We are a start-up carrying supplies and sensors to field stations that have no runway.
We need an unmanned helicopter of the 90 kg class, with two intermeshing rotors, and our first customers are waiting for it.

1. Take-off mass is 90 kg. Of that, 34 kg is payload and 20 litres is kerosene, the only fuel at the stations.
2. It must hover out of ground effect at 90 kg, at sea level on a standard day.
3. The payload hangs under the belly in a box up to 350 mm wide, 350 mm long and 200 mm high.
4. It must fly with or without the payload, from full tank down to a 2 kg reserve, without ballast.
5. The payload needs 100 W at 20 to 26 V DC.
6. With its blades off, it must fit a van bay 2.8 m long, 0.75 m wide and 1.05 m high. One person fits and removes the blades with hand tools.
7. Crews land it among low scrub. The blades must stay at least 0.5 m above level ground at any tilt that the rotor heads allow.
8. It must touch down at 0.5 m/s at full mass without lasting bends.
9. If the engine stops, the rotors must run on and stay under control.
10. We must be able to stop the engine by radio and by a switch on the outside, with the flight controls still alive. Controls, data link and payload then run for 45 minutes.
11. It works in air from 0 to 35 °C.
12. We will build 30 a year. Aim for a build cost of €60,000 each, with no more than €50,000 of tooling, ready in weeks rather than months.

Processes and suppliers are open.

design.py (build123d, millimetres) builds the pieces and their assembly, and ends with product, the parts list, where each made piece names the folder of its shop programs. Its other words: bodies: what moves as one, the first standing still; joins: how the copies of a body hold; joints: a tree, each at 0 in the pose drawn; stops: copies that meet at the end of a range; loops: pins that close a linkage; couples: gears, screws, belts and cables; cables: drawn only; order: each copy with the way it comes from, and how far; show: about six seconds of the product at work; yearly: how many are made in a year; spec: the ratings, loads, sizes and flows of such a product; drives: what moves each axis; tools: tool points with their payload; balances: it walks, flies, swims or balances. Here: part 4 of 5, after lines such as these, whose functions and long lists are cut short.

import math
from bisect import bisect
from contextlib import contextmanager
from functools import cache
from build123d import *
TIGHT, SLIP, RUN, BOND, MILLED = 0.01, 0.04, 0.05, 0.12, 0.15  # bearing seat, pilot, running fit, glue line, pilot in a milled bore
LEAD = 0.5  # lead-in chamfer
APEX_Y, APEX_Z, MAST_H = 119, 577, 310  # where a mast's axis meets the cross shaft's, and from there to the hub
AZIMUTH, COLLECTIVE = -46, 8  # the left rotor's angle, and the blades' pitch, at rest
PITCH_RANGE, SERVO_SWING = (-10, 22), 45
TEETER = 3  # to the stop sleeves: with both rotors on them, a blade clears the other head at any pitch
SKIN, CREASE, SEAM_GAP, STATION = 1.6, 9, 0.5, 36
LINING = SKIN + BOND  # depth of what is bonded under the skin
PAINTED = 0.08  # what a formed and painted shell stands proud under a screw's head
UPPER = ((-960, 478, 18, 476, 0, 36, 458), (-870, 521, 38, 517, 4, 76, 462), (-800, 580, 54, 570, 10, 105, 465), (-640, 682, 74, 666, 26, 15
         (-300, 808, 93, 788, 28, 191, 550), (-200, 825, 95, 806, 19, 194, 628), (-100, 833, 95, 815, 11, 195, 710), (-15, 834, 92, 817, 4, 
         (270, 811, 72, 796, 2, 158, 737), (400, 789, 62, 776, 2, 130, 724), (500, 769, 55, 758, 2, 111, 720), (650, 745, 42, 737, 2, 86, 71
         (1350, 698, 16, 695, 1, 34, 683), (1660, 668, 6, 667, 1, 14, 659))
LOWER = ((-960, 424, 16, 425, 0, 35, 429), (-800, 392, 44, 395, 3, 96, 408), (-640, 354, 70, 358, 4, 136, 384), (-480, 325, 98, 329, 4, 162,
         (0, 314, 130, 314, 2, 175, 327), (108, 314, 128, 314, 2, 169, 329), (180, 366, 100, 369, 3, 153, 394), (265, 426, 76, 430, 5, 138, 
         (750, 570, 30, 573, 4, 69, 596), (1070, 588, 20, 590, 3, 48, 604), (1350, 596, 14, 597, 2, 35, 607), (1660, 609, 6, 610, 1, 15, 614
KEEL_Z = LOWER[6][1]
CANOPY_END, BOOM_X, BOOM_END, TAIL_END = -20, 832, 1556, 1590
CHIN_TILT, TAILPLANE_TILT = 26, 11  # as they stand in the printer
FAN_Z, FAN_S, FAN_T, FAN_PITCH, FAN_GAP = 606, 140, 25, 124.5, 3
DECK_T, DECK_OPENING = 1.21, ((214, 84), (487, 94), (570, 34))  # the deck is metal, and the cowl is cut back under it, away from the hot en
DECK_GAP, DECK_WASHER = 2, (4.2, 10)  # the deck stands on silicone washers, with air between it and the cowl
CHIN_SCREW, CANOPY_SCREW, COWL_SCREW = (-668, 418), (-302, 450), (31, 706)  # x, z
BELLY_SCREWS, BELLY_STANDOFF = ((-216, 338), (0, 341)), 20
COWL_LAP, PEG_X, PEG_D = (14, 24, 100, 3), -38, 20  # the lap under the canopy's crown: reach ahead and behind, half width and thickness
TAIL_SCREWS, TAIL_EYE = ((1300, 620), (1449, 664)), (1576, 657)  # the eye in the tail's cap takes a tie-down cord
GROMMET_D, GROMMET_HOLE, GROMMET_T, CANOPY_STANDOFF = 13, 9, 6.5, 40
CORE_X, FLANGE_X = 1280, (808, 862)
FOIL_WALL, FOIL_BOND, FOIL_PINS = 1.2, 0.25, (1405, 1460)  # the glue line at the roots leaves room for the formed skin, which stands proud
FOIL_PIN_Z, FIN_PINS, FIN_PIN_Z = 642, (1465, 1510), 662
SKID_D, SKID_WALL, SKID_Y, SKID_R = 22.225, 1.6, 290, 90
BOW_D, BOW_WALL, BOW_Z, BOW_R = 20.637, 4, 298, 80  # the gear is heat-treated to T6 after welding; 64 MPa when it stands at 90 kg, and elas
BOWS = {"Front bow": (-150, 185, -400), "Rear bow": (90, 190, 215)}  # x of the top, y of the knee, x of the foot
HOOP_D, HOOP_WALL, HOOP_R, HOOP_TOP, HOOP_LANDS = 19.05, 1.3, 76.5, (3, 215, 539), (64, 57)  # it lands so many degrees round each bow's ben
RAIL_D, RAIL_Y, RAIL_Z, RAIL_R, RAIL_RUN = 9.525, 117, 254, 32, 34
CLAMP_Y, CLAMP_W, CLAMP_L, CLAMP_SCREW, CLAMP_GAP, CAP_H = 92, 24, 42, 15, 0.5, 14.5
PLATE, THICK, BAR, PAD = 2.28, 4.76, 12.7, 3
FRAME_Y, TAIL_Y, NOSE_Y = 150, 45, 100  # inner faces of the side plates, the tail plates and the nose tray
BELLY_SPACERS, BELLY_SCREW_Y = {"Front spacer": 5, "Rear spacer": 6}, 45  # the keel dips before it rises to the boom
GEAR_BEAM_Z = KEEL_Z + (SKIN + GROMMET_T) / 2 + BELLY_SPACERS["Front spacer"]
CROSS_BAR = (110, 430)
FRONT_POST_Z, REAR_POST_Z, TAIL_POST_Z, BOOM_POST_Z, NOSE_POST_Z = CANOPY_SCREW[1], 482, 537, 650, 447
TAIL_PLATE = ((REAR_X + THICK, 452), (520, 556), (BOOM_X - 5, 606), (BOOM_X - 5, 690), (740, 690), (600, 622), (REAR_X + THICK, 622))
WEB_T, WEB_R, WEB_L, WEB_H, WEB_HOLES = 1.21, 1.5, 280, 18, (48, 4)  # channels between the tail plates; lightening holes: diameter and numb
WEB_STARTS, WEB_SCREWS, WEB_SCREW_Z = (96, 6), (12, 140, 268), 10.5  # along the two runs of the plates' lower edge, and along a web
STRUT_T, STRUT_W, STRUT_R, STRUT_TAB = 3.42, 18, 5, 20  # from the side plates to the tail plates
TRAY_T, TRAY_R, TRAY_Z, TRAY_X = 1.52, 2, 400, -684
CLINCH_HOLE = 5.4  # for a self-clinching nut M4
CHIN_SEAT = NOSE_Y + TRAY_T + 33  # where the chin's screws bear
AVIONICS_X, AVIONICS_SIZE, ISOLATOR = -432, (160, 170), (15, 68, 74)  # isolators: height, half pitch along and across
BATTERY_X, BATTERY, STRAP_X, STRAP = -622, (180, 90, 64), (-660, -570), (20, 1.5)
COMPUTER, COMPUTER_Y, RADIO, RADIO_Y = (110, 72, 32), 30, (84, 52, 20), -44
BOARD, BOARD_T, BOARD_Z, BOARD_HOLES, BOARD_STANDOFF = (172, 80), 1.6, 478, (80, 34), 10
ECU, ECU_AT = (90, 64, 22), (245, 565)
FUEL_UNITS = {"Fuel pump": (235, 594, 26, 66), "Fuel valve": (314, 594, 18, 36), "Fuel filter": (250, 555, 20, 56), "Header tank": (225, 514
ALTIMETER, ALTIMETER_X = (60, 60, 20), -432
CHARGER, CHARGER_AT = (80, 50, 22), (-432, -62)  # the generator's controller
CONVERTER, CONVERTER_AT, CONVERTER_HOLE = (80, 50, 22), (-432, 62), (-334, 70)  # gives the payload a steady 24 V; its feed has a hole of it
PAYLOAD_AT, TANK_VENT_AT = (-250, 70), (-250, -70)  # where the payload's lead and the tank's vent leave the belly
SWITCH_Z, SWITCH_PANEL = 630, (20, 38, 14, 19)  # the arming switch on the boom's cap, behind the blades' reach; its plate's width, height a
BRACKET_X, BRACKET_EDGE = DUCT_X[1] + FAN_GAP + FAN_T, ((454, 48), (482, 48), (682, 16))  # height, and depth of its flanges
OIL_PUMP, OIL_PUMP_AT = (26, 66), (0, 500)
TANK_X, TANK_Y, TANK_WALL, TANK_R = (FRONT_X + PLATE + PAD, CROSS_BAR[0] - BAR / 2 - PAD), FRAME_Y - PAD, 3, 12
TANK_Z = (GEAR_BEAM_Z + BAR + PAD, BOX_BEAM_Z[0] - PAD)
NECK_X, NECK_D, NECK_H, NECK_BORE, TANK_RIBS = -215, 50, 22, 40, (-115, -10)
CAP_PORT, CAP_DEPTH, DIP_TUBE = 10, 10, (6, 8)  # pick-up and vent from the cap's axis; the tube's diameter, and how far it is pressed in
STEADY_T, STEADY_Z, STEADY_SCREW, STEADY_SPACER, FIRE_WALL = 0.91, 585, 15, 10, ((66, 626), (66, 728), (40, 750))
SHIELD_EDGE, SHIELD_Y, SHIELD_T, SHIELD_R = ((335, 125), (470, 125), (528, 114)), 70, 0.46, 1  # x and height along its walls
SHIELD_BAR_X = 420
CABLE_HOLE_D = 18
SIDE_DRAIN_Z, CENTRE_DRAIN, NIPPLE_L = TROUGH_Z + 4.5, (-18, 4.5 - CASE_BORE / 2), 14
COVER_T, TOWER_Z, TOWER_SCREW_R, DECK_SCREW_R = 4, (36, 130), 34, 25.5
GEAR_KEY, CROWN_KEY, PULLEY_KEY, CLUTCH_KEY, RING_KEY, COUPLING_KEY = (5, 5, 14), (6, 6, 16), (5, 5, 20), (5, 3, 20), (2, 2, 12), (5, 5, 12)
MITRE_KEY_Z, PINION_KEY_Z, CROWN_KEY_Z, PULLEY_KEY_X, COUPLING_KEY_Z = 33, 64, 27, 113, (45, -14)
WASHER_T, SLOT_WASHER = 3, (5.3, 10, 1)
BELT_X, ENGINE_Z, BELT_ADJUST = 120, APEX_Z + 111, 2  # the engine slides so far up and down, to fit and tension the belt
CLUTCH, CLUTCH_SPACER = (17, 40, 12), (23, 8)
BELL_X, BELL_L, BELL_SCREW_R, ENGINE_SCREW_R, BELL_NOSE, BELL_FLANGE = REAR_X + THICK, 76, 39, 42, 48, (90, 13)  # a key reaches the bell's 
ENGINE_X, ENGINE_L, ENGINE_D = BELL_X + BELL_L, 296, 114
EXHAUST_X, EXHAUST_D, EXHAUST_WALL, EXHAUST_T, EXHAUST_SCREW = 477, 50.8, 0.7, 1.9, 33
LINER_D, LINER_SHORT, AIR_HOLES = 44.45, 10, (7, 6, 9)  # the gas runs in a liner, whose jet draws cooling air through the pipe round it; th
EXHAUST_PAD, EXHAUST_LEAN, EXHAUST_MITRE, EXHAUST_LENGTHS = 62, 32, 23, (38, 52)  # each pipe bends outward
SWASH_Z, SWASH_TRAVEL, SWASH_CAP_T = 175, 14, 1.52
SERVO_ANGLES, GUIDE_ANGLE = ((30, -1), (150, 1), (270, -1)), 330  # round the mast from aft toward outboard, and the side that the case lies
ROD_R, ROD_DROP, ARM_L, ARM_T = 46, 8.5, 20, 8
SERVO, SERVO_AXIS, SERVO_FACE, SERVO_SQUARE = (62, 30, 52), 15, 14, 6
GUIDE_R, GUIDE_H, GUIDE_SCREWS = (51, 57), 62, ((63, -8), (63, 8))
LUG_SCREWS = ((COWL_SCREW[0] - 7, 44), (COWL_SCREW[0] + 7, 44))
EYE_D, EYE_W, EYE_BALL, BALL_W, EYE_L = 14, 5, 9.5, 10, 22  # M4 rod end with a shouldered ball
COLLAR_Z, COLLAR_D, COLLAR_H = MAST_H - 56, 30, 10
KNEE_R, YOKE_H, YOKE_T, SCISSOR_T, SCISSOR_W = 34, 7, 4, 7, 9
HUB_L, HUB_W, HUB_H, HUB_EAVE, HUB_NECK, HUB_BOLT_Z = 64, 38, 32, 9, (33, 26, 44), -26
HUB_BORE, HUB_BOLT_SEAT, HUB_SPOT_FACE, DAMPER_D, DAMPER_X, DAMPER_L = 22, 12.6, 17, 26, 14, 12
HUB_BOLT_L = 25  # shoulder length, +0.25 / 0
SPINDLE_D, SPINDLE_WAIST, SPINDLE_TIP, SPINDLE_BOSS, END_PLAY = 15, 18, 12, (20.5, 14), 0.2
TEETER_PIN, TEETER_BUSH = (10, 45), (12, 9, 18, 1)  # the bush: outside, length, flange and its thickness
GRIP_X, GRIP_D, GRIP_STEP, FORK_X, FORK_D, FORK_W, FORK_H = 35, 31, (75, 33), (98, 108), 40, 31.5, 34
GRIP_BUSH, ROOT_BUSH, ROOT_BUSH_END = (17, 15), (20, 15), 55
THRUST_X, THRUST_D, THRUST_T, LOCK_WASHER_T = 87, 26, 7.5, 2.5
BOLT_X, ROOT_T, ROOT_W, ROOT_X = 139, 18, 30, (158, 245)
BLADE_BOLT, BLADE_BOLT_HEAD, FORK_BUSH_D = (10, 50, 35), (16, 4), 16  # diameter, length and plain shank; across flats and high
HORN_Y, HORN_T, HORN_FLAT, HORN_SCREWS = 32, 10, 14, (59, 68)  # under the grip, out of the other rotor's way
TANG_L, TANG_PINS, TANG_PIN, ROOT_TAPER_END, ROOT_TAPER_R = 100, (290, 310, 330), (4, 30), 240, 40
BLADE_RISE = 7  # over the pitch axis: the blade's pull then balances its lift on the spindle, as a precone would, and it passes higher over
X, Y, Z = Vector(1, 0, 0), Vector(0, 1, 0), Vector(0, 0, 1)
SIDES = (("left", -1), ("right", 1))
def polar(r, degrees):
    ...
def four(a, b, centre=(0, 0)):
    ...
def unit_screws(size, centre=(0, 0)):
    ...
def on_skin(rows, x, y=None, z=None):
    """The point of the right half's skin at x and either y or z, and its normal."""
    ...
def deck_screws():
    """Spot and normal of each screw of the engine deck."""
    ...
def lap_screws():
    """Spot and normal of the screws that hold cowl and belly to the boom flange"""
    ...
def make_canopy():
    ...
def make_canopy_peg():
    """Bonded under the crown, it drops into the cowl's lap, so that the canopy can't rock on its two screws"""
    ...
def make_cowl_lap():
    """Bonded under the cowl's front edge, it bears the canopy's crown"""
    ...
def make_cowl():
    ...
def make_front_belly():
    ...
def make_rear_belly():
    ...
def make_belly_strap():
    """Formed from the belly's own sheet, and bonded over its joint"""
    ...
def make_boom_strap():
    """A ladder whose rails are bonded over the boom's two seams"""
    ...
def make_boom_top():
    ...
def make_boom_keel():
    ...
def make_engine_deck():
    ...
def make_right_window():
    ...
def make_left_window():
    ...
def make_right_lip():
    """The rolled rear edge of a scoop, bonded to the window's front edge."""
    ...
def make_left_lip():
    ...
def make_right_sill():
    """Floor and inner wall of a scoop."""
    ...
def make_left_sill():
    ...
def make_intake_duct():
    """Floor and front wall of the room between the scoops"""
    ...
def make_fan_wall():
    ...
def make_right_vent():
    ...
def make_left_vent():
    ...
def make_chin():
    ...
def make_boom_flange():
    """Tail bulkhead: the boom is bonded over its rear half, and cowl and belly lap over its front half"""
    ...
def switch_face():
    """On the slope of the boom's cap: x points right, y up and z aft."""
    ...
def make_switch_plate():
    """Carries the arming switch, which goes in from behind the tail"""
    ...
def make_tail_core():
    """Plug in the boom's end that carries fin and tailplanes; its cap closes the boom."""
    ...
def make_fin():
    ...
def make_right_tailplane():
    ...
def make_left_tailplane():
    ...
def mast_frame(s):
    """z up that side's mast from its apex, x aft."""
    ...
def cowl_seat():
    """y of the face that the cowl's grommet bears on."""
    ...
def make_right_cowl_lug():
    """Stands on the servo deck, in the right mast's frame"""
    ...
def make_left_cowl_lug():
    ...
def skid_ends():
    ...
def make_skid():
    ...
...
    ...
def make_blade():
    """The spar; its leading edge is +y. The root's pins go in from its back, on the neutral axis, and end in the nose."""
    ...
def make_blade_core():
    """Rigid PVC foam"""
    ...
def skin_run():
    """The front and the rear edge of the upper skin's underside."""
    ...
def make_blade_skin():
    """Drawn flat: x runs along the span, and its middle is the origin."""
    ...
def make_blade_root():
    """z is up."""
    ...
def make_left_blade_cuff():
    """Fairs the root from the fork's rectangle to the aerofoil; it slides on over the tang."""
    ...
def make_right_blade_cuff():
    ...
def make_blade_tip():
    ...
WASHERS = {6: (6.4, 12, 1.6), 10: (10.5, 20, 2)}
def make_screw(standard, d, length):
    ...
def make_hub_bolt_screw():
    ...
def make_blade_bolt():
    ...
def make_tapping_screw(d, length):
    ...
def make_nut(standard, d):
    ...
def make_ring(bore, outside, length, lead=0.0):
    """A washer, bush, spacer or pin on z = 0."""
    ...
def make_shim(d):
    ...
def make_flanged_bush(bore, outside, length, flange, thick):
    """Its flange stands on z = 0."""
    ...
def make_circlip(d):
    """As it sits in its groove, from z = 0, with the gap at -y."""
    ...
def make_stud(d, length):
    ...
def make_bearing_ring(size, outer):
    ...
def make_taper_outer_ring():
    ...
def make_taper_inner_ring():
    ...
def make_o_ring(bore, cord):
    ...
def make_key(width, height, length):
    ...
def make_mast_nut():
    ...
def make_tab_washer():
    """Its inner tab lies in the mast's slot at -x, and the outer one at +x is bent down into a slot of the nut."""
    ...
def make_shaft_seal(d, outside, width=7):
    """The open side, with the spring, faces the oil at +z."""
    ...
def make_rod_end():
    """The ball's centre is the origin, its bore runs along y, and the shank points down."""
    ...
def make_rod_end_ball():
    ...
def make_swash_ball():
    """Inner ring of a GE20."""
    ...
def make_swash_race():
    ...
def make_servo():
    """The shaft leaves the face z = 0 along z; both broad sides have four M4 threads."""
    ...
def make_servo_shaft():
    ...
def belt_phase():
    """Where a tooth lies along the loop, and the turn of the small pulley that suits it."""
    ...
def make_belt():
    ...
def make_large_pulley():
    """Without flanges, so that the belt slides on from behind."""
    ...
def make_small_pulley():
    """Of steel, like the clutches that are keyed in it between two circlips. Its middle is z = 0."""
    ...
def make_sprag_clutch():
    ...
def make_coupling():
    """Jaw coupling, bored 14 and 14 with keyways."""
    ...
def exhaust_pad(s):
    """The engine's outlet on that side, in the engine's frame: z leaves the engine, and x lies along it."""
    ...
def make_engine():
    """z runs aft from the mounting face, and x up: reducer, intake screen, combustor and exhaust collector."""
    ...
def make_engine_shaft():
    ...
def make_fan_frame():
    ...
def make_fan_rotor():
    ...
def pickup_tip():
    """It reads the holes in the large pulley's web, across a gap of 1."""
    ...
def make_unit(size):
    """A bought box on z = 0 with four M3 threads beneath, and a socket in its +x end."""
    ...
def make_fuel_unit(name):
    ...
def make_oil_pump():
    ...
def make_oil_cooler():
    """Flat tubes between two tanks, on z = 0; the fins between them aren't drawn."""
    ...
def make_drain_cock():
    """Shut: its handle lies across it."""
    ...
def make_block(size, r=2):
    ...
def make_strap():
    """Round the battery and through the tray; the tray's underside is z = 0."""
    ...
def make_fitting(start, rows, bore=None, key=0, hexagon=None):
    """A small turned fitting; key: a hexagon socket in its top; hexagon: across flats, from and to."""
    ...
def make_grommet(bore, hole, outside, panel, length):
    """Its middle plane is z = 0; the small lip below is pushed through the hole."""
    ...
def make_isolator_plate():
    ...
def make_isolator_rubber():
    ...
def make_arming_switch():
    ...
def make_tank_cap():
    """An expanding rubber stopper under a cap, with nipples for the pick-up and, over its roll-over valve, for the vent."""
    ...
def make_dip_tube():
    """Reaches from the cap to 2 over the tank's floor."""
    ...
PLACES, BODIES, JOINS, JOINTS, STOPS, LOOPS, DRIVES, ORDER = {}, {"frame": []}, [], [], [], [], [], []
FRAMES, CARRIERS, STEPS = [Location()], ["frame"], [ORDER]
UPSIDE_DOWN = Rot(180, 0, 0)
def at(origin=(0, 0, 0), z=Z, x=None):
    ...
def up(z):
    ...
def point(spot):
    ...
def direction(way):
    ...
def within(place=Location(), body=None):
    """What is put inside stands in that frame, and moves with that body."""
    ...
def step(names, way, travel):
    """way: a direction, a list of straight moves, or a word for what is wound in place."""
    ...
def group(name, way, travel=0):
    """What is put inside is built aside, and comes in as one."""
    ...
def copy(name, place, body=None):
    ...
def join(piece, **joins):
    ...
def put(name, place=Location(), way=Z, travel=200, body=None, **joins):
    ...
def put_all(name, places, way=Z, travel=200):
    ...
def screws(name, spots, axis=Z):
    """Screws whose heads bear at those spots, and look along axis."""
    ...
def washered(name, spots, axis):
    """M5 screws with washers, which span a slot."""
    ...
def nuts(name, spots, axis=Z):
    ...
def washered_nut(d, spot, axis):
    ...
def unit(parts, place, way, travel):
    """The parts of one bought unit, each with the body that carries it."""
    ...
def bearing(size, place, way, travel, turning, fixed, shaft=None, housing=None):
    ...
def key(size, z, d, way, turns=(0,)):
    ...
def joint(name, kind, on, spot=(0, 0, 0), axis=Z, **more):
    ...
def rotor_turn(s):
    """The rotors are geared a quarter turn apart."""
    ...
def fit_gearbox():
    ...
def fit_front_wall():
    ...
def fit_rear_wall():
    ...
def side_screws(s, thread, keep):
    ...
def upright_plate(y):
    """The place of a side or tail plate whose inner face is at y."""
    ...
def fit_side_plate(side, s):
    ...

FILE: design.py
def fit_frame():
    fit_side_plate("right", 1)
    for x, _, _ in BOWS.values():
        beam = put("Gear beam", Pos(x, 0, GEAR_BEAM_Z), -Y, 40)
        put("Tank pad", Pos(x, 0, GEAR_BEAM_Z + BAR), travel=20, glue=beam)
    bar = put("Cross bar", Pos(CROSS_BAR[0], 0, CROSS_BAR[1]), -Y, 40)
    put("Tank pad", at((TANK_X[1], 0, CROSS_BAR[1]), X, Z), -X, 20, glue=bar)
    side_screws(1, 5, lambda x, z: z < TANK_Z[1])
    fit_front_wall()
    side_screws(1, 4, lambda x, z: x < 0)
    tank = put("Tank", travel=260)
    with within(Pos(NECK_X, 0, TANK_Z[1] + NECK_H)), group("tank cap", Z, 220):
        put("Dip tube", Pos(0, CAP_PORT, 0), -Z, 20, press=put("Tank cap", press=tank))
    fit_gearbox()
    side_screws(1, 5, lambda x, z: z > TANK_Z[1])
    fit_rear_wall()
    side_screws(1, 4, lambda x, z: x > 0)
    fit_side_plate("left", -1)
    for thread in (4, 5):
        side_screws(-1, thread, lambda x, z: True)
    for _, s in SIDES:
        put("Canopy standoff", at((CANOPY_SCREW[0], s * (FRAME_Y + PLATE), CANOPY_SCREW[1]), Y * s), Y * s, 20)


def fit_engine():
    with within(at((ENGINE_X, 0, ENGINE_Z), X, Z)):
        with group("engine", Z, 60):
            copy("Engine", Location())
            with within(Rot(0, 0, belt_phase()[1]), "engine shaft"):
                step(["Engine-1", copy("Engine shaft", Location())], Z, 100)
                key(COUPLING_KEY, COUPLING_KEY_Z[1], 14, -Z)
        for spot in (Vector(*polar(ENGINE_SCREW_R, 90 * k)) for k in range(4)):
            put("Screw M5x16", at(spot - Z * 6, -Z), [-Z * 17, spot * 4 + Z * 2])
    leaf, bar = steady_x(), TAIL_PLATE[-1][1]
    with group("tail frame", -Z, 250):
        put("Shield bar", Pos(SHIELD_BAR_X, 0, bar - BAR / 2))
        put("Heat shield", up(bar), travel=20)
        screws("Button screw M4x8", [(SHIELD_BAR_X, s * TAIL_Y / 2, bar + SHIELD_T) for s in (-1, 1)])
    put_all("Steady spacer", [at((leaf, s * STEADY_SCREW, ENGINE_Z), -X) for s in (-1, 1)], X, 20)
    with group("steady", X, 30):
        put("Shield bar", at((leaf - BAR / 2, 0, STEADY_Z), X, -Z))
        put("Engine steady", at((leaf, 0, 0), X, Y), X, 20)
        screws("Button screw M4x8", [(leaf + STEADY_T, s * TAIL_Y / 2, STEADY_Z) for s in (-1, 1)], X)
    washered("Screw M5x20", [(leaf + STEADY_T, s * STEADY_SCREW, ENGINE_Z) for s in (-1, 1)], X)
    for side, s in SIDES:
        face = s * (TAIL_Y + PLATE)
        with group(f"{side} tail plate", [Y * s * 20, X * 30, Y * s * 160]):
            put(f"{side.title()} tail plate", upright_plate(s * TAIL_Y))
            units = {"Engine controller": (ECU_AT, unit_screws(ECU, ECU_AT))} if s < 0 else {name: (size[:2], fuel_screws(name)) for name, size in FUEL_UNITS.items()}
            for name, ((x, z), spots) in units.items():
                put(name, at((x, face, z), Y * s, X * s), Y * s, 40)
                screws("Button screw M3x8", [(x, s * TAIL_Y, z) for x, z in spots], -Y * s)
        put("Short post", Pos(BOOM_X - 5 - BAR / 2, s * (TAIL_Y - BAR / 2), BOOM_POST_Z), X, 30)
        screws("Button screw M4x12", [(x, face, z) for x, z in tail_plate_screws()], Y * s)


def fit_tail_bracing():
    for k, place in enumerate(web_places(), 1):
        with within(place.location), group(f"tail web {k}", -Z, 40):
            web = put("Tail web")
            for x in WEB_SCREWS:
                for _, s in SIDES:
                    put("Clinch nut", at((x, s * (TAIL_Y - WEB_T), WEB_SCREW_Z), -Y * s), -Y * s, 20, press=web)
    (x0, z0), (x1, z1) = strut_ends()
    for _, s in SIDES:
        screws("Button screw M4x8", [(x, s * (TAIL_Y + PLATE), z) for x, z in web_screws() if (x, z) not in strut_ends()], Y * s)
        put("Tail strut", at((x0, s * (FRAME_Y + PLATE), z0), Y * s, (x1 - x0, 0, z1 - z0)), Y * s, 40)
        screws("Button screw M4x16", [(x0, s * (FRAME_Y + PLATE + STRUT_T), z0)], Y * s)
        screws("Button screw M4x10", [(x1, s * (TAIL_Y + PLATE + STRUT_T), z1)], Y * s)


def rod_end(body, carrier, centre, shank, bore, travel=20):
    """A rod end on a stud, with its ball's bore that way."""
    shank = Vector(shank).normalized()
    side = Vector(bore).cross(-shank).normalized()
    step([copy("Rod end", at(centre, -shank, side), body), copy("Rod end ball", at(centre, side.cross(bore), side), carrier)], -shank, travel)


def fit_rod(name, stud, ends, travel):
    """A link with a rod end at each end. ends: the body, the ball's centre and the side that its screw comes from."""
    (low, foot, bore), (high, head, _) = ends
    along = (head - foot).normalized()
    joint(name, "ball", low, foot, along, range={"tilt": [-60, 60], "lean": [-60, 60], "turn": [-15, 15]})
    LOOPS.append({"between": [name, high], "at": point(head), "axis": direction(along), "type": "ball"})
    with within(body=name), group(name, Z, travel):
        put(stud, at((foot + head) / 2 + along * float(stud.split("x")[-1]) / 2, along))
        for (carrier, centre, bore), shank in zip(ends, (along, -along)):
            put("Thin nut M4", at(centre + shank * EYE_L, shank), -shank, 14)
            rod_end(name, carrier, centre, shank, bore)
    for carrier, centre, bore in ends:
        with within(body=carrier):
            screws("Screw M4x16", [centre + bore * BALL_W / 2], bore)


def fit_swashplate(side, s):
    """In the mast's frame."""
    slide = joint(f"{side} swash slide", "slide", f"{side} rotor", (0, 0, SWASH_Z), range=[-SWASH_TRAVEL, SWASH_TRAVEL])
    with within(up(SWASH_Z) * Rot(0, 0, rotor_turn(s))):
        turning = joint(f"{side} swash tilt", "ball", slide, range={"tilt": [-11, 11], "lean": [-11, 11], "turn": [-3, 3]})
        fixed = joint(f"{side} swash turn", "hinge", turning)
        with within(body=turning), group(f"{side} swashplate", Z, 160):
            inner = put("Turning ring")
            join(unit([("Swash race", turning), ("Swash ball", slide)], Location(), Z, 40)[0], press=inner)
            with within(Rot(0, 0, s * GUIDE_ANGLE - rotor_turn(s)), fixed), group(f"{side} fixed ring", -Z, 30):
                LOOPS.append({"between": ["frame", fixed], "at": point((sum(GUIDE_R) / 2, 0, -ROD_DROP)), "axis": direction(X), "type": "slot", "along": direction(Z)})
                outer = put("Fixed ring")
                put("Pin 4x28", at((GUIDE_R[0] - 20, 0, -ROD_DROP), X), X, 30, press=outer)
                bearing("6808", UPSIDE_DOWN, Z, 20, turning, fixed, inner, outer)
                put("Swash cap", travel=20)
                screws("Button screw M3x6", [(x, y, SWASH_CAP_T) for x, y in ring_spots()])
            put("Swash nut", UPSIDE_DOWN, -Z, 20)
    with within(Rot(0, 0, s * GUIDE_ANGLE)):
        put("Swash guide", up(TOWER_Z[1] + THICK), X, 40)
        screws("Screw M4x10", [(x, y, TOWER_Z[1] + THICK + 6) for x, y in GUIDE_SCREWS])
    return fixed, turning


def fit_controls(side, s):
    top, axis_z, rods = TOWER_Z[1] + THICK, TOWER_Z[1] - SERVO[1] / 2, []
    spot = lambda xy, z: Vector(xy[0], s * xy[1], z)
    with within(mast_frame(s).location):
        with group(f"{side} servo deck", Z, 200):
            put("Servo deck", up(TOWER_Z[1]) if s > 0 else up(top) * UPSIDE_DOWN)
            put(f"{side.title()} cowl lug", travel=30)
            screws("Screw M3x8", [spot(xy, top + 4) for xy in LUG_SCREWS])
            for k, (angle, hand) in enumerate(SERVO_ANGLES, 1):
                where = lambda u, v: spot(servo_spot(angle, hand, u, v), axis_z)
                out, shaft = where(1, 0) - where(0, 0), where(0, 0) - where(0, 1)
                with within(at(where(ARM_L, SERVO_FACE), shaft, out)):
                    arm = joint(f"{side} servo {k}", "hinge", "frame", axis=Z * -s * hand, range=[-SERVO_SWING, SERVO_SWING])
                    with group(arm, -Y if (shaft.cross(out)).Z > 0 else Y, 60):
                        DRIVES.append({"joint": arm, "by": unit([("Servo", "frame"), ("Servo shaft", arm)], Location(), Z, 100), "rated": 5, "peak": 10, "speed": 400})
                        with within(body=arm):
                            put("Servo arm", up(1) * Rot(0, 0, 180), travel=20)
                            screws("Button screw M4x8", [(0, 0, 1 + ARM_T)])
                screws("Screw M4x12", [spot(xy, top) for xy in servo_screws(angle, hand)])
                rods.append((arm, where(0, 0), shaft, s * angle))
        put("Tower cap")
        screws("Screw M4x16", [(x, y, top + 4) for x, y in deck_spots()])
        fixed, turning = fit_swashplate(side, s)
        for arm, foot, shaft, angle in rods:
            fit_rod(f"{arm} rod", "Stud M4x25", [(arm, foot, shaft), (fixed, Vector(foot.X, foot.Y, SWASH_Z - ROD_DROP), Vector(*polar(1, angle - 90)))], 100)
    return turning


def blade_frame(s, k):
    """x runs out along the span and y to the leading edge, from the hub's centre."""
    return Rot(0, 0, 180 * k) * Rot(-s * COLLECTIVE + 90 + 90 * s, 0, 0)


def horn_eye(s):
    """The centre of a pitch link's upper ball, in a blade's frame."""
    return Vector(0, HORN_Y, s * (HORN_FLAT + HORN_T / 2))


def fit_grip(side, s, k, teeter):
    with within(blade_frame(s, k)):
        body = joint(f"{side} pitch {k + 1}", "hinge", teeter, axis=X * -s, range=[limit - COLLECTIVE for limit in PITCH_RANGE])
        with within(at(z=X, x=Z * s), body):
            with group(body, Z, 100):
                grip = put("Grip")
                put("Root bush", up(GRIP_X + LEAD), -Z, 20, press=grip)
                put("Grip bush", up(THRUST_X - LEAD - GRIP_BUSH[1]), travel=100, press=grip)
                put("Pitch horn", FRAMES[-1].inverse() * FRAMES[-2] * up(horn_eye(s).Z), X, 20)
                screws("Screw M4x16", [(HORN_FLAT + HORN_T, 0, z) for z in HORN_SCREWS], X)
            step([copy("Thrust housing washer", up(THRUST_X)), copy("Thrust shaft washer", up(spindle_end()) * UPSIDE_DOWN, teeter)], Z, 80)
            with within(body=teeter):
                put("Thrust washer", up(spindle_end()), travel=70)
                put("Wedge lock washer", up(spindle_end() + WASHER_T), travel=70)
                screws("Screw M8x25", [(0, 0, spindle_end() + WASHER_T + LOCK_WASHER_T)])
            for way in (X, -X):
                put("Fork bush", at(Z * BOLT_X + way * ROOT_T / 2, way), way, 20, press=grip)
    return body


def fit_head(side, s, turning):
    rotor, lugs = f"{side} rotor", [(spot + normal * BALL_W / 2 + Z * SWASH_Z, normal) for spot, normal in link_lugs()]
    with within(mast_frame(s).location * Rot(0, 0, rotor_turn(s)), rotor):
        collar, knee = put("Collar", up(COLLAR_Z), travel=60), Vector(KNEE_R, 0, COLLAR_Z)
        upper = joint(f"{side} scissor yoke", "hinge", rotor, (0, 0, COLLAR_Z), Y, range=[-35, 35])
        lower = joint(f"{side} scissor link", "hinge", upper, knee, Y, range=[-45, 45])
        (foot, bore), hang = lugs[0], (knee - lugs[0][0]).normalized()
        LOOPS.append({"between": [lower, turning], "at": point(foot), "axis": direction(hang), "type": "ball"})
        with group(f"{side} scissors", Z, 130):
            with within(at(knee, hang, Y.cross(hang)), lower):
                put("Scissor link")
                put("Stud M4x20", up(9 - scissor_length()), -Z, 20)
                put("Thin nut M4", up(-scissor_length() - 2), -Z, 14)
            rod_end(lower, turning, foot, hang, bore)
            with within(body=upper):
                yoke = put("Scissor yoke", up(COLLAR_Z), travel=30)
                put("Pin 4x14", at(knee - Y * 7, Y), Y, 20, press=yoke)
        put("Pin 4x40", at((0, -20, COLLAR_Z), Y), Y, 44, press=[collar, f"Mast-{(s + 3) // 2}"])
        with within(body=turning):
            screws("Screw M4x16", [foot + bore * BALL_W / 2], bore)
        with within(up(MAST_H)):
            teeter = f"{side} teeter"
            with group(f"{side} head", Z, 60):
                hub = put("Hub")
                spindle = put("Spindle", at(z=X, x=-Z), X, 140, teeter)
                put("Teeter pin", at(z=Y), Y, 50, teeter, press=spindle)
                for k in (-1, 1):
                    put("Teeter bush", at(Y * k * HUB_W / 2, Y * k), Y * k, 20, press=hub)
                    put("Teeter circlip", at(Y * k * teeter_clip(), Y * k, X * k), Y * k, 10, teeter)
                dampers = [put("Damper", at(X * k * DAMPER_X, X * k), X * k, 90, press=hub) for k in (1, -1)]
                sleeves = [put("Stop sleeve", at(z=X * k), X * k, 90, teeter) for k in (1, -1)]
            joint(teeter, "hinge", rotor, axis=Y, range=[-TEETER, TEETER], holds_by=[dampers[0], spindle])
            STOPS.extend({"joint": teeter, "at": limit, "between": [sleeves[0], hub]} for limit in (-TEETER, TEETER))
            put("Hub bolt", at((HUB_BOLT_SEAT - HUB_BOLT_L, 0, HUB_BOLT_Z), X), X, 40)
            washered_nut(6, Vector(-HUB_BOLT_SEAT, 0, HUB_BOLT_Z), -X)
            grips = [fit_grip(side, s, k, teeter) for k in (0, 1)]
        for k, grip in enumerate(grips):
            horn = (up(MAST_H) * blade_frame(s, k) * Pos(horn_eye(s))).position
            foot, bore = lugs[1 if horn.Y > 0 else 2]
            fit_rod(f"{side} pitch link {k + 1}", "Stud M4x75", [(turning, foot, bore), (grip, horn, X * (2 * k - 1))], 160)


def fit_blades(side, s):
    for k in (0, 1):
        with within(mast_frame(s).location * Rot(0, 0, rotor_turn(s)) * up(MAST_H) * blade_frame(s, k), f"{side} pitch {k + 1}"):
            with group(f"{side} blade {k + 1}", X, 80):
                upward = UPSIDE_DOWN if s > 0 else Location()
                root = put("Blade root", upward)
                cuff = put(f"{side.title()} blade cuff", upward, X, 200, glue=root)
                with within(up(-s * BLADE_RISE)):
                    blade = put("Blade", way=X, travel=TANG_L + 10, glue=[root, cuff])
                    for x in TANG_PINS:
                        put("Pin 4x30", at((x, spar_back(), 0), Y), -Y, 40, press=root)
                    core, (front, rear) = put("Blade core", way=-Y, travel=20, glue=[blade, cuff]), skin_run()
                    for flip in (Location(), Rot(0, 180, 0)):
                        with within(Pos(ROOT_X[1] + blade_length() / 2, 0, 0) * flip):
                            put("Blade skin", at((front + rear) / 2, X.cross(front - rear), X), travel=20, glue=[blade, core])
                    put("Blade tip", way=X, travel=50, glue=blade)
            put("Blade bolt", at((BOLT_X, 0, -s * FORK_H / 2), Z * -s, X), Z * -s, BLADE_BOLT[1] + 1)
            washered_nut(BLADE_BOLT[0], Vector(BOLT_X, 0, s * FORK_H / 2), Z * s)


def fit_nose():
    floor, shelf = TRAY_Z + TRAY_T, TRAY_Z + TRAY_T + ISOLATOR[0]
    with group("nose", -X, 80):
        tray = put("Nose tray", up(TRAY_Z))
        for _, s in SIDES:
            put("Clinch nut", at((CHIN_SCREW[0], s * NOSE_Y, CHIN_SCREW[1]), -Y * s), -Y * s, 20, press=tray)
        for name, size, spot in (("Altimeter", ALTIMETER, (ALTIMETER_X, 0)), ("Generator controller", CHARGER, CHARGER_AT), ("Payload converter", CONVERTER, CONVERTER_AT)):
            put(name, at((*spot, TRAY_Z), -Z, X), -Z, 30)
            screws("Button screw M3x8", [(x, y, floor) for x, y in unit_screws(size, spot)])
        feet = four(*ISOLATOR[1:], (AVIONICS_X, 0))
        for x, y in feet:
            step([copy("Isolator plate", Pos(x, y, floor)), copy("Isolator rubber", Pos(x, y, floor)), copy("Isolator plate", Pos(x, y, shelf) * UPSIDE_DOWN)], Z, 100)
        screws("Button screw M4x5", [(x, y, TRAY_Z) for x, y in feet], -Z)
        with group("avionics", Z, 100):
            put("Avionics tray", Pos(AVIONICS_X, 0, shelf))
            for name, size, y in (("Flight computer", COMPUTER, COMPUTER_Y), ("Data link", RADIO, RADIO_Y)):
                put(name, Pos(AVIONICS_X, y, shelf + TRAY_T), travel=50)
                screws("Button screw M3x8", [(x, y, shelf) for x, y in unit_screws(size, (AVIONICS_X, y))], -Z)
        screws("Button screw M4x5", [(x, y, shelf + TRAY_T) for x, y in feet])
        battery = put("Battery", Pos(BATTERY_X, 0, floor), travel=100, glue=tray)  # on adhesive hook-and-loop tape
        for x in STRAP_X:
            put("Battery strap", Pos(x, 0, TRAY_Z), "threaded", tie=battery)
    for _, s in SIDES:
        screws("Button screw M4x12", [(x, s * (NOSE_Y + TRAY_T), TRAY_Z + z) for x, z in tray_holes()[3]], Y * s)


def fit_cooler():
    (y, z), back, corners = OIL_PUMP_AT, BRACKET_X + WEB_T, four(FAN_PITCH / 2, FAN_PITCH / 2)
    with group("cooler", Z, 120):
        bracket = put("Cooler bracket", at((BRACKET_X, 0, 0), X, Z))
        for x, high in bracket_screws():
            for _, s in SIDES:
                put("Clinch nut", at((x, s * (NOSE_Y - WEB_T), high), -Y * s), -Y * s, 20, press=bracket)
        put("Oil pump", at((back, y, z), X, Y), X, 40)
        screws("Button screw M3x8", [(BRACKET_X, *spot) for spot in foot_screws(y, z, OIL_PUMP[1])], -X)
        put("Oil cooler", at((back, 0, FAN_Z), X, Y), X, 60)
        with within(at((BRACKET_X, 0, FAN_Z), -X, Y)):
            fan = joint("fan", "hinge", "frame")
            DRIVES.append({"joint": fan, "by": unit([("Fan frame", "frame"), ("Fan rotor", fan)], Location(), Z, 40), "rated": 0.02, "peak": 0.04, "speed": 10800})
            screws("Button screw M4x35", [(*corner, FAN_T) for corner in corners])
    for _, s in SIDES:
        screws("Button screw M4x8", [(x, s * (NOSE_Y + TRAY_T), z) for x, z in bracket_screws()], Y * s)


def fit_tail():
    flange = put("Boom flange", way=X, travel=60)
    screws("Screw M4x12", [(BOOM_X - 1, y, z) for y, z in front_screws(TAIL_Y, "Short post", BOOM_POST_Z)], X)
    for spot, normal in lap_screws():
        put("Insert M4", at(spot - normal * (LINING + 0.3), normal), normal, 20, press=flange)
    keel = put("Boom keel", way=-Z, travel=100, glue=flange)
    with group("tail core", Z, 100):
        core = put("Tail core")
        put("Compass and GNSS", Pos(CORE_X + 22, 0, 651), -X, 50, glue=core)
    strap = put("Boom strap", travel=100, glue=keel)
    top = put("Boom top", travel=100, glue=[flange, core, keel, strap])
    join(keel, glue=core)
    for _, s in SIDES:
        spots = [on_skin(rows, x, z=z)[0] for rows, (x, z) in zip((LOWER, UPPER), TAIL_SCREWS)]
        screws("Tapping screw 2.9x9.5", [(p.X, s * (p.Y + 0.8), p.Z) for p in spots], Y * s)
    pins = [put("Pin 5x80", at((x, -40, FOIL_PIN_Z), Y), Y, 100, glue=core) for x in FOIL_PINS]
    for side, s in SIDES:
        put(f"{side.title()} tailplane", Rot(0, 0, -s * TAILPLANE_TILT), Y * s, 60, glue=[top, *pins])
    pins = [put("Pin 5x40", Pos(x, 0, FIN_PIN_Z), travel=60, glue=core) for x in FIN_PINS]
    put("Fin", travel=60, glue=[top, *pins])
    with within(switch_face().location):
        with group("switch panel", Z, 40):
            put("Switch plate")
            put("Arming switch", way=-Z, travel=40)
            nuts("Switch nut", [(0, 0, TRAY_T)])
        screws("Tapping screw 2.9x9.5", [(0, s * SWITCH_PANEL[2], TRAY_T) for s in (-1, 1)])


def shell_screw(spot, normal):
    screws("Button screw M4x10", [spot + normal * PAINTED], normal)


def fit_belly():
    put("Chin", Rot(0, -CHIN_TILT, 0), -X, 260)
    for _, s in SIDES:
        screws("Screw M4x40", [(CHIN_SCREW[0], s * CHIN_SEAT, CHIN_SCREW[1])], Y * s)
    seats, standoff = [], FRAME_Y + PLATE + BELLY_STANDOFF
    for k, ((x, _, _), (name, length)) in enumerate(zip(BOWS.values(), BELLY_SPACERS.items()), 1):
        for _, s in SIDES:
            seats.append(Vector(x, s * BELLY_SCREW_Y, GEAR_BEAM_Z - length))
            put(name, Pos(seats[-1]), -Z, 20, glue=f"Gear beam-{k}")
    with group("belly", -Z, 350):
        front = put("Front belly")
        rear = put("Rear belly", way=X, travel=30, glue=front)
        put("Belly strap", travel=350, glue=[front, rear])
        for spot in (PAYLOAD_AT, TANK_VENT_AT):
            put("Shell grommet", at((*spot, KEEL_Z + SKIN / 2), -Z), -Z, 20)
        for screw in BELLY_SCREWS:
            grommets(screw, standoff)
        for seat in seats:
            put("Shell grommet", at(seat - Z * GROMMET_T / 2, -Z), -Z, 20)
    screws("Button screw M4x20", [seat - Z * GROMMET_T for seat in seats], -Z)
    for _, s in SIDES:
        screws("Button screw M4x16", [(x, s * (standoff + GROMMET_T), z) for x, z in BELLY_SCREWS], Y * s)
    shell_screw(*lap_screws()[1])


def fit_landing_gear():
    clamps = [(x, s * CLAMP_Y) for x, _, _ in BOWS.values() for s in (-1, 1)]
    put_all("Bow saddle", [Pos(x, y, BOW_Z) for x, y in clamps], -Z, 40)
    with group("landing gear", -Z, 300):
        skids = put_all("Skid", [Pos(0, s * SKID_Y, SKID_D / 2) for _, s in SIDES])
        bows = [put(name, Pos(x, 0, BOW_Z), weld=skids) for name, (x, _, _) in BOWS.items()]
        for (side, s), skid in zip(SIDES, skids):
            put("Payload rail", Pos(0, s * RAIL_Y, 0), -Z, 60, weld=bows)
            put(f"{side.title()} hoop", weld=bows)
            for end, way in skid_ends():
                put("Skid plug", at(end + Vector(0, s * SKID_Y, SKID_D / 2), way), way, 30, press=skid)
            for spot, out in hoop_screws(s):
                screws("Button screw M5x25", [spot + out * HOOP_D / 2], out)
                nuts("Thin nut M5", [spot - out * HOOP_D / 2], -out)
    put_all("Bow cap", [Pos(x, y, BOW_Z) * UPSIDE_DOWN for x, y in clamps], -Z, 30)
    screws("Screw M5x50", [(x + k * CLAMP_SCREW, y, BOW_Z - CAP_H) for x, y in clamps for k in (-1, 1)], -Z)


def grommets(screw, seat):
    for _, s in SIDES:
        put("Shell grommet", at((screw[0], s * (seat + GROMMET_T / 2), screw[1]), Y * s), Y * s, 20)


def fit_cowl():
    with group("cowl", [Z * 25, Vector(190, 0, 20), Z * 200]):
        cowl = put("Cowl")
        put("Cowl lap", way=-Z, travel=250, glue=cowl)
        grommets(COWL_SCREW, cowl_seat())
        for spot, normal in deck_screws():
            put("Nut plate", at(spot - normal * (SKIN + 0.14), -normal), -normal, 15, glue=cowl)
    for _, s in SIDES:
        screws("Tapping screw 3.5x16", [(COWL_SCREW[0], s * (cowl_seat() + GROMMET_T), COWL_SCREW[1])], Y * s)
    shell_screw(*lap_screws()[0])
    for spot, normal in deck_screws():
        put("Deck washer", at(spot, normal), normal, 10)
    put("Engine deck", travel=80)
    for spot, normal in deck_screws():
        screws("Button screw M4x12", [spot + normal * (DECK_GAP + DECK_T + PAINTED)], normal)
    (c, n), (c2, n2) = polar(1, EXHAUST_MITRE), polar(1, 2 * EXHAUST_MITRE)
    for side, s in SIDES:
        pad = at((ENGINE_X, 0, ENGINE_Z), X, Z) * exhaust_pad(s).location
        with group(f"{side} exhaust", Z, 120), within(pad):
            with within(Rot(0, 0, 90 * s)):
                out = Vector(n2, 0, c2)
                mouth = lambda length: at(Z * (EXHAUST_T + EXHAUST_LENGTHS[0]) + out * length, -out, (c2, 0, -n2))
                liner = put("Riser liner", up(EXHAUST_T))
                put("Outlet liner", mouth(EXHAUST_LENGTHS[1] - LINER_SHORT), (n, 0, c), 40, weld=liner)
                riser = put("Exhaust riser", up(EXHAUST_T), -Z, 60)
                put("Exhaust outlet", mouth(EXHAUST_LENGTHS[1]), out, 70, weld=riser)
            put("Exhaust flange", way=-Z, travel=20, weld=[liner, riser])
        with within(pad):
            screws("Screw M4x10", [(k * EXHAUST_SCREW, 0, EXHAUST_T) for k in (-1, 1)])


def fit_canopy():
    seat = FRAME_Y + PLATE + CANOPY_STANDOFF
    with group("canopy", [Z * 36, -X * 150, Vector(-200, 0, 400)]):
        canopy = put("Canopy")
        grommets(CANOPY_SCREW, seat)
        crown, normal = on_skin(UPPER, PEG_X, y=0.01)
        put("Canopy peg", at(crown - normal * (LINING + BOND / 2), -normal), -Z, 400, glue=canopy)
        for side, s in SIDES:
            put(f"{side.title()} vent", way=-Z, travel=400, glue=canopy)
            window = put(f"{side.title()} window", way=-Y * s, travel=40, glue=canopy)
            put(f"{side.title()} lip", way=Y * s, travel=60, glue=window)
            put(f"{side.title()} sill", way=[-Y * s * 20, -Z * 300], glue=canopy)
        with group("intake", -Z, 350):
            fan_wall = put("Fan wall", glue=["Left window-1", "Right window-1"])
            put("Intake duct", way=-X, travel=30, glue=[fan_wall, "Left sill-1", "Right sill-1"])
    for _, s in SIDES:
        screws("Button screw M4x16", [(CANOPY_SCREW[0], s * (seat + GROMMET_T), CANOPY_SCREW[1])], Y * s)


def fit_all():
    fit_frame()
    fit_engine()
    fit_tail_bracing()
    for side, s in SIDES:
        fit_head(side, s, fit_controls(side, s))
    fit_nose()
    fit_cooler()
    fit_tail()
    fit_belly()
    fit_landing_gear()
    fit_cowl()
    fit_canopy()
    for side, s in SIDES:
        fit_blades(side, s)


def copies(name, piece):
    return [place * piece for place in PLACES[name]]


fit_all()

if __name__ == "__main__":
    assembly = Compound(children=[
        *copies("Side plate", make_side_plate()),  # Side plate
        *copies("Belly standoff", make_fitting(0, [(6, BELLY_STANDOFF)], [(4, BELLY_STANDOFF)], hexagon=(7, 0, BELLY_STANDOFF))),  # Belly standoff
        *copies("Gear beam", make_gear_beam()),  # Gear beam
        *copies("Tank pad", make_tank_pad()),  # Tank pad
        *copies("Cross bar", make_cross_bar()),  # Cross bar
        *copies("Front bulkhead", make_front_bulkhead()),  # Front bulkhead
        *copies("Long post", make_long_post()),  # Long post
        *copies("Short post", make_short_post()),  # Short post
        *copies("Board standoff", make_fitting(0, [(5, BOARD_STANDOFF)], [(3, BOARD_STANDOFF)], hexagon=(5.5, 0, BOARD_STANDOFF))),  # Board standoff
        *copies("Power board", make_power_board()),  # Power board
        *copies("Tank", make_tank()),  # Tank
        *copies("Tank cap", make_tank_cap()),  # Tank cap
        *copies("Dip tube", make_dip_tube()),  # Dip tube
        *copies("Centre case", make_centre_case()),  # Centre case
        *copies("Breather", make_fitting(-6, [(8, 0), (10, 8), (13, 14)], hexagon=(11, 0, 4))),  # Breather
        *copies("Drain nipple", make_fitting(-6, [(8, 0), (10, 4), (5, NIPPLE_L)], [(3.5, NIPPLE_L)], hexagon=(10, 0, 4))),  # Drain nipple
        *copies("Drain cock", make_drain_cock()),  # Drain cock
        *copies("Sight glass", make_fitting(-5, [(12, 0), (15, 5)], [(8, 3), (0, 4), (9, 5)], hexagon=(16, 0, 5))),  # Sight glass
        *copies("Oil sensor", make_fitting(-14, [(4, -8), (8, 0), (9, 12)], hexagon=(11, 0, 5))),  # Oil sensor
        *copies("Oil jet", make_fitting(-7, [(6, 0), (8, 4), (5, NIPPLE_L)], [(1, 0), (3, NIPPLE_L)], hexagon=(9, 0, 4))),  # Oil jet
        *copies("Cross shaft", make_cross_shaft()),  # Cross shaft
        *copies("Mitre gear", make_mitre_gear()),  # Mitre gear
        *copies("Bearing carrier", make_bearing_carrier()),  # Bearing carrier
        *copies("Pinion", make_pinion()),  # Pinion
        *copies("End washer", make_end_washer()),  # End washer
        *copies("Side case", make_side_case()),  # Side case
        *copies("Input housing", make_input_housing()),  # Input housing
        *copies("Input shaft", make_input_shaft()),  # Input shaft
        *copies("Input seal", make_shaft_seal(25, 40)),  # Input seal
        *copies("Spacer sleeve", make_spacer_sleeve()),  # Spacer sleeve
        *copies("Mast", make_mast()),  # Mast
        *copies("Tower", make_tower()),  # Tower
        *copies("Case cover", make_case_cover()),  # Case cover
        *copies("Mast seal", make_shaft_seal(20, 35)),  # Mast seal
        *copies("Crown wheel", make_crown_wheel()),  # Crown wheel
        *copies("Mast nut", make_mast_nut()),  # Mast nut
        *copies("Tab washer", make_tab_washer()),  # Tab washer
        *copies("Gearbox beam", make_gearbox_beam()),  # Gearbox beam
        *copies("Large pulley", make_large_pulley()),  # Large pulley
        *copies("Rear bulkhead", make_rear_bulkhead()),  # Rear bulkhead
        *copies("Cable grommet", make_grommet(14, CABLE_HOLE_D, 24, THICK, 9)),  # Cable grommet
        *copies("Speed pickup", make_fitting(pickup_tip(), [(8, 20)], hexagon=(13, 0, 4))),  # Speed pickup
        *copies("Tension block", make_tension_block()),  # Tension block

        *copies("Engine bell", make_engine_bell()),  # Engine bell
        *copies("Pulley shaft", make_pulley_shaft()),  # Pulley shaft
        *copies("Coupling", make_coupling()),  # Coupling
        *copies("Pulley spacer", make_pulley_spacer()),  # Pulley spacer
        *copies("Small pulley", make_small_pulley()),  # Small pulley
        *copies("Sprag clutch", make_sprag_clutch()),  # Sprag clutch
        *copies("Pulley circlip", make_circlip(CLUTCH[1])),  # Pulley circlip
        *copies("Belt", make_belt()),  # Belt
        *copies("Canopy standoff", make_fitting(-8, [(4, 0), (6, CANOPY_STANDOFF)], [(0, CANOPY_STANDOFF - 12), (4, CANOPY_STANDOFF)], hexagon=(7, 0, CANOPY_STANDOFF))),  # Canopy standoff
        *copies("Engine", make_engine()),  # Engine
        *copies("Engine shaft", make_engine_shaft()),  # Engine shaft
        *copies("Engine steady", make_engine_steady()),  # Engine steady
        *copies("Steady spacer", make_ring(5.3, 10, STEADY_SPACER)),  # Steady spacer
        *copies("Shield bar", make_shield_bar()),  # Shield bar
        *copies("Heat shield", make_heat_shield()),  # Heat shield
        *copies("Left tail plate", make_left_tail_plate()),  # Left tail plate
        *copies("Engine controller", make_unit(ECU)),  # Engine controller
        *copies("Right tail plate", make_right_tail_plate()),  # Right tail plate
        *copies("Fuel pump", make_fuel_unit("Fuel pump")),  # Fuel pump
        *copies("Fuel valve", make_fuel_unit("Fuel valve")),  # Fuel valve
        *copies("Fuel filter", make_fuel_unit("Fuel filter")),  # Fuel filter
        *copies("Header tank", make_fuel_unit("Header tank")),  # Header tank
        *copies("Tail web", make_tail_web()),  # Tail web
        *copies("Tail strut", make_tail_strut()),  # Tail strut
        *copies("Servo deck", make_servo_deck()),  # Servo deck
        *copies("Left cowl lug", make_left_cowl_lug()),  # Left cowl lug
        *copies("Servo", make_servo()),  # Servo
        *copies("Servo shaft", make_servo_shaft()),  # Servo shaft
        *copies("Servo arm", make_servo_arm()),  # Servo arm
        *copies("Tower cap", make_tower_cap()),  # Tower cap
        *copies("Fixed ring", make_fixed_ring()),  # Fixed ring
        *copies("Swash race", make_swash_race()),  # Swash race
        *copies("Swash ball", make_swash_ball()),  # Swash ball
        *copies("Turning ring", make_turning_ring()),  # Turning ring
        *copies("Swash nut", make_swash_nut()),  # Swash nut
        *copies("Swash cap", make_swash_cap()),  # Swash cap
        *copies("Swash guide", make_swash_guide()),  # Swash guide
        *copies("Rod end", make_rod_end()),  # Rod end
        *copies("Rod end ball", make_rod_end_ball()),  # Rod end ball
        *copies("Collar", make_collar()),  # Collar
        *copies("Scissor link", make_scissor_link()),  # Scissor link
        *copies("Scissor yoke", make_scissor_yoke()),  # Scissor yoke
        *copies("Hub", make_hub()),  # Hub
        *copies("Spindle", make_spindle()),  # Spindle
        *copies("Teeter bush", make_flanged_bush(TEETER_PIN[0] + TIGHT, *TEETER_BUSH)),  # Teeter bush
        *copies("Teeter pin", make_teeter_pin()),  # Teeter pin
        *copies("Teeter circlip", make_circlip(TEETER_PIN[0])),  # Teeter circlip
        *copies("Damper", make_damper()),  # Damper
        *copies("Stop sleeve", make_stop_sleeve()),  # Stop sleeve
        *copies("Hub bolt", make_hub_bolt_screw()),  # Hub bolt
        *copies("Grip", make_grip()),  # Grip
        *copies("Root bush", make_ring(SPINDLE_WAIST + 0.02, *ROOT_BUSH, 0.1)),  # Root bush
        *copies("Fork bush", make_fork_bush()),  # Fork bush
        *copies("Grip bush", make_ring(SPINDLE_D + 0.02, *GRIP_BUSH, 0.1)),  # Grip bush
        *copies("Pitch horn", make_pitch_horn()),  # Pitch horn
        *copies("Thrust housing washer", make_ring(SPINDLE_TIP + 0.2, THRUST_D, THRUST_T / 2 - 0.05, 0.3)),  # Thrust housing washer
        *copies("Thrust shaft washer", make_ring(SPINDLE_TIP, THRUST_D, THRUST_T / 2 - 0.05, 0.3)),  # Thrust shaft washer
        *copies("Thrust washer", make_thrust_washer()),  # Thrust washer
        *copies("Wedge lock washer", make_ring(8.7, 13.5, LOCK_WASHER_T)),  # Wedge lock washer
        *copies("Right cowl lug", make_right_cowl_lug()),  # Right cowl lug
        *copies("Nose tray", make_nose_tray()),  # Nose tray
        *copies("Clinch nut", make_fitting(-0.9, [(CLINCH_HOLE, 0), (7.9, 2)], [(4, 2)])),  # Clinch nut
        *copies("Altimeter", make_unit(ALTIMETER)),  # Altimeter
        *copies("Generator controller", make_unit(CHARGER)),  # Generator controller
        *copies("Payload converter", make_unit(CONVERTER)),  # Payload converter
        *copies("Isolator plate", make_isolator_plate()),  # Isolator plate
        *copies("Isolator rubber", make_isolator_rubber()),  # Isolator rubber
        *copies("Avionics tray", make_avionics_tray()),  # Avionics tray
        *copies("Flight computer", make_unit(COMPUTER)),  # Flight computer
        *copies("Data link", make_unit(RADIO)),  # Data link
        *copies("Battery", make_block(BATTERY, 5)),  # Battery
        *copies("Battery strap", make_strap()),  # Battery strap
        *copies("Cooler bracket", make_cooler_bracket()),  # Cooler bracket
        *copies("Oil pump", make_oil_pump()),  # Oil pump
        *copies("Oil cooler", make_oil_cooler()),  # Oil cooler
        *copies("Boom flange", make_boom_flange()),  # Boom flange
        *copies("Insert M4", make_fitting(-8, [(5, 0)], [(4, 0)])),  # Insert M4
        *copies("Boom keel", make_boom_keel()),  # Boom keel
        *copies("Tail core", make_tail_core()),  # Tail core
        *copies("Compass and GNSS", make_block((36, 36, 11), 4)),  # Compass and GNSS
        *copies("Boom strap", make_boom_strap()),  # Boom strap
        *copies("Boom top", make_boom_top()),  # Boom top
        *copies("Left tailplane", make_left_tailplane()),  # Left tailplane
        *copies("Right tailplane", make_right_tailplane()),  # Right tailplane
        *copies("Fin", make_fin()),  # Fin
        *copies("Switch plate", make_switch_plate()),  # Switch plate
        *copies("Chin", make_chin()),  # Chin
        *copies("Front spacer", make_ring(4.3, 8, BELLY_SPACERS["Front spacer"])),  # Front spacer
        *copies("Rear spacer", make_ring(4.3, 8, BELLY_SPACERS["Rear spacer"])),  # Rear spacer
        *copies("Front belly", make_front_belly()),  # Front belly
        *copies("Rear belly", make_rear_belly()),  # Rear belly
        *copies("Belly strap", make_belly_strap()),  # Belly strap
        *copies("Arming switch", make_arming_switch()),  # Arming switch
        *copies("Switch nut", make_nut("ISO4035", 6)),  # Switch nut
        *copies("Shell grommet", make_grommet(4.2, GROMMET_HOLE, GROMMET_D, SKIN + 0.3, GROMMET_T)),  # Shell grommet
        *copies("Bow saddle", make_bow_saddle()),  # Bow saddle
        *copies("Skid", make_skid()),  # Skid
        *copies("Front bow", make_front_bow()),  # Front bow
        *copies("Rear bow", make_rear_bow()),  # Rear bow
        *copies("Payload rail", make_payload_rail()),  # Payload rail
        *copies("Left hoop", make_left_hoop()),  # Left hoop
        *copies("Skid plug", make_skid_plug()),  # Skid plug
        *copies("Right hoop", make_right_hoop()),  # Right hoop
        *copies("Bow cap", make_bow_cap()),  # Bow cap
        *copies("Cowl", make_cowl()),  # Cowl
        *copies("Cowl lap", make_cowl_lap()),  # Cowl lap
        *copies("Nut plate", make_fitting(0, [(11, 1), (7, 6)], [(4, 6)])),  # Nut plate
        *copies("Engine deck", make_engine_deck()),  # Engine deck
        *copies("Deck washer", make_ring(*DECK_WASHER, DECK_GAP)),  # Deck washer
        *copies("Riser liner", make_riser_liner()),  # Riser liner
        *copies("Outlet liner", make_outlet_liner()),  # Outlet liner
        *copies("Exhaust flange", make_exhaust_flange()),  # Exhaust flange
        *copies("Exhaust riser", make_exhaust_riser()),  # Exhaust riser
        *copies("Exhaust outlet", make_exhaust_outlet()),  # Exhaust outlet
        *copies("Canopy", make_canopy()),  # Canopy
        *copies("Canopy peg", make_canopy_peg()),  # Canopy peg
        *copies("Left vent", make_left_vent()),  # Left vent
        *copies("Left window", make_left_window()),  # Left window
        *copies("Left lip", make_left_lip()),  # Left lip
        *copies("Left sill", make_left_sill()),  # Left sill
        *copies("Right vent", make_right_vent()),  # Right vent
        *copies("Right window", make_right_window()),  # Right window
        *copies("Right lip", make_right_lip()),  # Right lip
        *copies("Right sill", make_right_sill()),  # Right sill
        *copies("Fan wall", make_fan_wall()),  # Fan wall
        *copies("Intake duct", make_intake_duct()),  # Intake duct
        *copies("Fan frame", make_fan_frame()),  # Fan frame
        *copies("Fan rotor", make_fan_rotor()),  # Fan rotor
        *copies("Blade", make_blade()),  # Blade
        *copies("Blade root", make_blade_root()),  # Blade root
        *copies("Left blade cuff", make_left_blade_cuff()),  # Left blade cuff
        *copies("Right blade cuff", make_right_blade_cuff()),  # Right blade cuff
        *copies("Blade core", make_blade_core()),  # Blade core
        *copies("Blade skin", make_blade_skin()),  # Blade skin
        *copies("Blade bolt", make_blade_bolt()),  # Blade bolt
        *copies("Blade tip", make_blade_tip()),  # Blade tip
        *copies("Bearing 6203 inner", make_bearing_ring("6203", False)),  # Bearing 6203 inner
        *copies("Bearing 6203 outer", make_bearing_ring("6203", True)),  # Bearing 6203 outer
        *copies("Bearing 6003 2RS inner", make_bearing_ring("6003", False)),  # Bearing 6003 2RS inner
        *copies("Bearing 6003 2RS outer", make_bearing_ring("6003", True)),  # Bearing 6003 2RS outer
        *copies("Bearing 6004 2RS inner", make_bearing_ring("6004", False)),  # Bearing 6004 2RS inner
        *copies("Bearing 6004 2RS outer", make_bearing_ring("6004", True)),  # Bearing 6004 2RS outer
        *copies("Bearing 6203 2RS inner", make_bearing_ring("6203", False)),  # Bearing 6203 2RS inner
        *copies("Bearing 6203 2RS outer", make_bearing_ring("6203", True)),  # Bearing 6203 2RS outer
        *copies("Bearing 30203 inner", make_taper_inner_ring()),  # Bearing 30203 inner
        *copies("Bearing 30203 outer", make_taper_outer_ring()),  # Bearing 30203 outer
        *copies("Bearing 6808 inner", make_bearing_ring("6808", False)),  # Bearing 6808 inner
        *copies("Bearing 6808 outer", make_bearing_ring("6808", True)),  # Bearing 6808 outer
        *copies("Bearing 7005 inner", make_bearing_ring("7005", False)),  # Bearing 7005 inner
        *copies("Bearing 7005 outer", make_bearing_ring("7005", True)),  # Bearing 7005 outer
        *copies("Button screw M3x6", make_screw("ISO7380", 3, 6)),  # Button screw M3x6
        *copies("Button screw M3x8", make_screw("ISO7380", 3, 8)),  # Button screw M3x8
        *copies("Button screw M4x5", make_screw("ISO7380", 4, 5)),  # Button screw M4x5
        *copies("Button screw M4x8", make_screw("ISO7380", 4, 8)),  # Button screw M4x8
        *copies("Button screw M4x10", make_screw("ISO7380", 4, 10)),  # Button screw M4x10
        *copies("Button screw M4x12", make_screw("ISO7380", 4, 12)),  # Button screw M4x12
        *copies("Button screw M4x16", make_screw("ISO7380", 4, 16)),  # Button screw M4x16
        *copies("Button screw M4x20", make_screw("ISO7380", 4, 20)),  # Button screw M4x20
        *copies("Button screw M4x35", make_screw("ISO7380", 4, 35)),  # Button screw M4x35
        *copies("Button screw M5x12", make_screw("ISO7380", 5, 12)),  # Button screw M5x12
        *copies("Button screw M5x25", make_screw("ISO7380", 5, 25)),  # Button screw M5x25
        *copies("Key 2x12", make_key(*RING_KEY)),  # Key 2x12
        *copies("Key 5x3x20", make_key(*CLUTCH_KEY)),  # Key 5x3x20
        *copies("Key 5x12", make_key(*COUPLING_KEY)),  # Key 5x12
        *copies("Key 5x14", make_key(*GEAR_KEY)),  # Key 5x14
        *copies("Key 5x20", make_key(*PULLEY_KEY)),  # Key 5x20
        *copies("Key 6x16", make_key(*CROWN_KEY)),  # Key 6x16
        *copies("Lock nut M6", make_nut("ISO7040", 6)),  # Lock nut M6
        *copies("Lock nut M10", make_nut("ISO7040", 10)),  # Lock nut M10
        *copies("O-ring 48x2", make_o_ring(48, 2)),  # O-ring 48x2
        *copies("O-ring 68x2", make_o_ring(68, 2)),  # O-ring 68x2
        *copies("O-ring 123x2", make_o_ring(123, 2)),  # O-ring 123x2
        *copies("Pin 4x14", make_ring(0, 4, 14, 0.4)),  # Pin 4x14
        *copies("Pin 4x28", make_ring(0, 4, 28, 0.4)),  # Pin 4x28
        *copies("Pin 4x30", make_ring(0, *TANG_PIN, 0.4)),  # Pin 4x30
        *copies("Pin 4x40", make_ring(0, 4, 40, 0.4)),  # Pin 4x40
        *copies("Pin 5x40", make_ring(0, 5, 40, 0.4)),  # Pin 5x40
        *copies("Pin 5x80", make_ring(0, 5, 80, 0.4)),  # Pin 5x80
        *copies("Screw M3x8", make_screw("ISO4762", 3, 8)),  # Screw M3x8
        *copies("Screw M4x10", make_screw("ISO4762", 4, 10)),  # Screw M4x10
        *copies("Screw M4x12", make_screw("ISO4762", 4, 12)),  # Screw M4x12
        *copies("Screw M4x16", make_screw("ISO4762", 4, 16)),  # Screw M4x16
        *copies("Screw M4x40", make_screw("ISO4762", 4, 40)),  # Screw M4x40
        *copies("Screw M5x12", make_screw("ISO4762", 5, 12)),  # Screw M5x12
        *copies("Screw M5x16", make_screw("ISO4762", 5, 16)),  # Screw M5x16
        *copies("Screw M5x20", make_screw("ISO4762", 5, 20)),  # Screw M5x20
        *copies("Screw M5x25", make_screw("ISO4762", 5, 25)),  # Screw M5x25
        *copies("Screw M5x50", make_screw("ISO4762", 5, 50)),  # Screw M5x50
        *copies("Screw M6x12", make_screw("ISO4762", 6, 12)),  # Screw M6x12
        *copies("Screw M6x25", make_screw("ISO4762", 6, 25)),  # Screw M6x25
        *copies("Screw M8x25", make_screw("ISO4762", 8, 25)),  # Screw M8x25
        *copies("Shim 15x21", make_shim(15)),  # Shim 15x21
        *copies("Shim 17x24", make_shim(17)),  # Shim 17x24
        *copies("Shim 25x32", make_shim(25)),  # Shim 25x32
        *copies("Stud M4x20", make_stud(4, 20)),  # Stud M4x20
        *copies("Stud M4x25", make_stud(4, 25)),  # Stud M4x25
        *copies("Stud M4x75", make_stud(4, 75)),  # Stud M4x75
        *copies("Tapping screw 2.9x9.5", make_tapping_screw(2.9, 9.5)),  # Tapping screw 2.9x9.5
        *copies("Tapping screw 3.5x16", make_tapping_screw(3.5, 16)),  # Tapping screw 3.5x16
        *copies("Thin nut M4", make_nut("ISO4035", 4)),  # Thin nut M4
        *copies("Thin nut M5", make_nut("ISO4035", 5)),  # Thin nut M5
        *copies("Washer M5", make_ring(*SLOT_WASHER)),  # Washer M5
        *copies("Washer M6", make_ring(*WASHERS[6])),  # Washer M6
        *copies("Washer M10", make_ring(*WASHERS[10])),  # Washer M10
    ])

# ================================================================ the product
ALLOY, HARD_ALLOY, SHEET_ALLOY, STAINLESS = "aluminium 6061-T6", "aluminium 7075-T6", "aluminium 5052-H32", "stainless steel 304"
WHITE, GREY, BLACK = "white paint", "#3c3c3f paint", "black anodised aluminium"
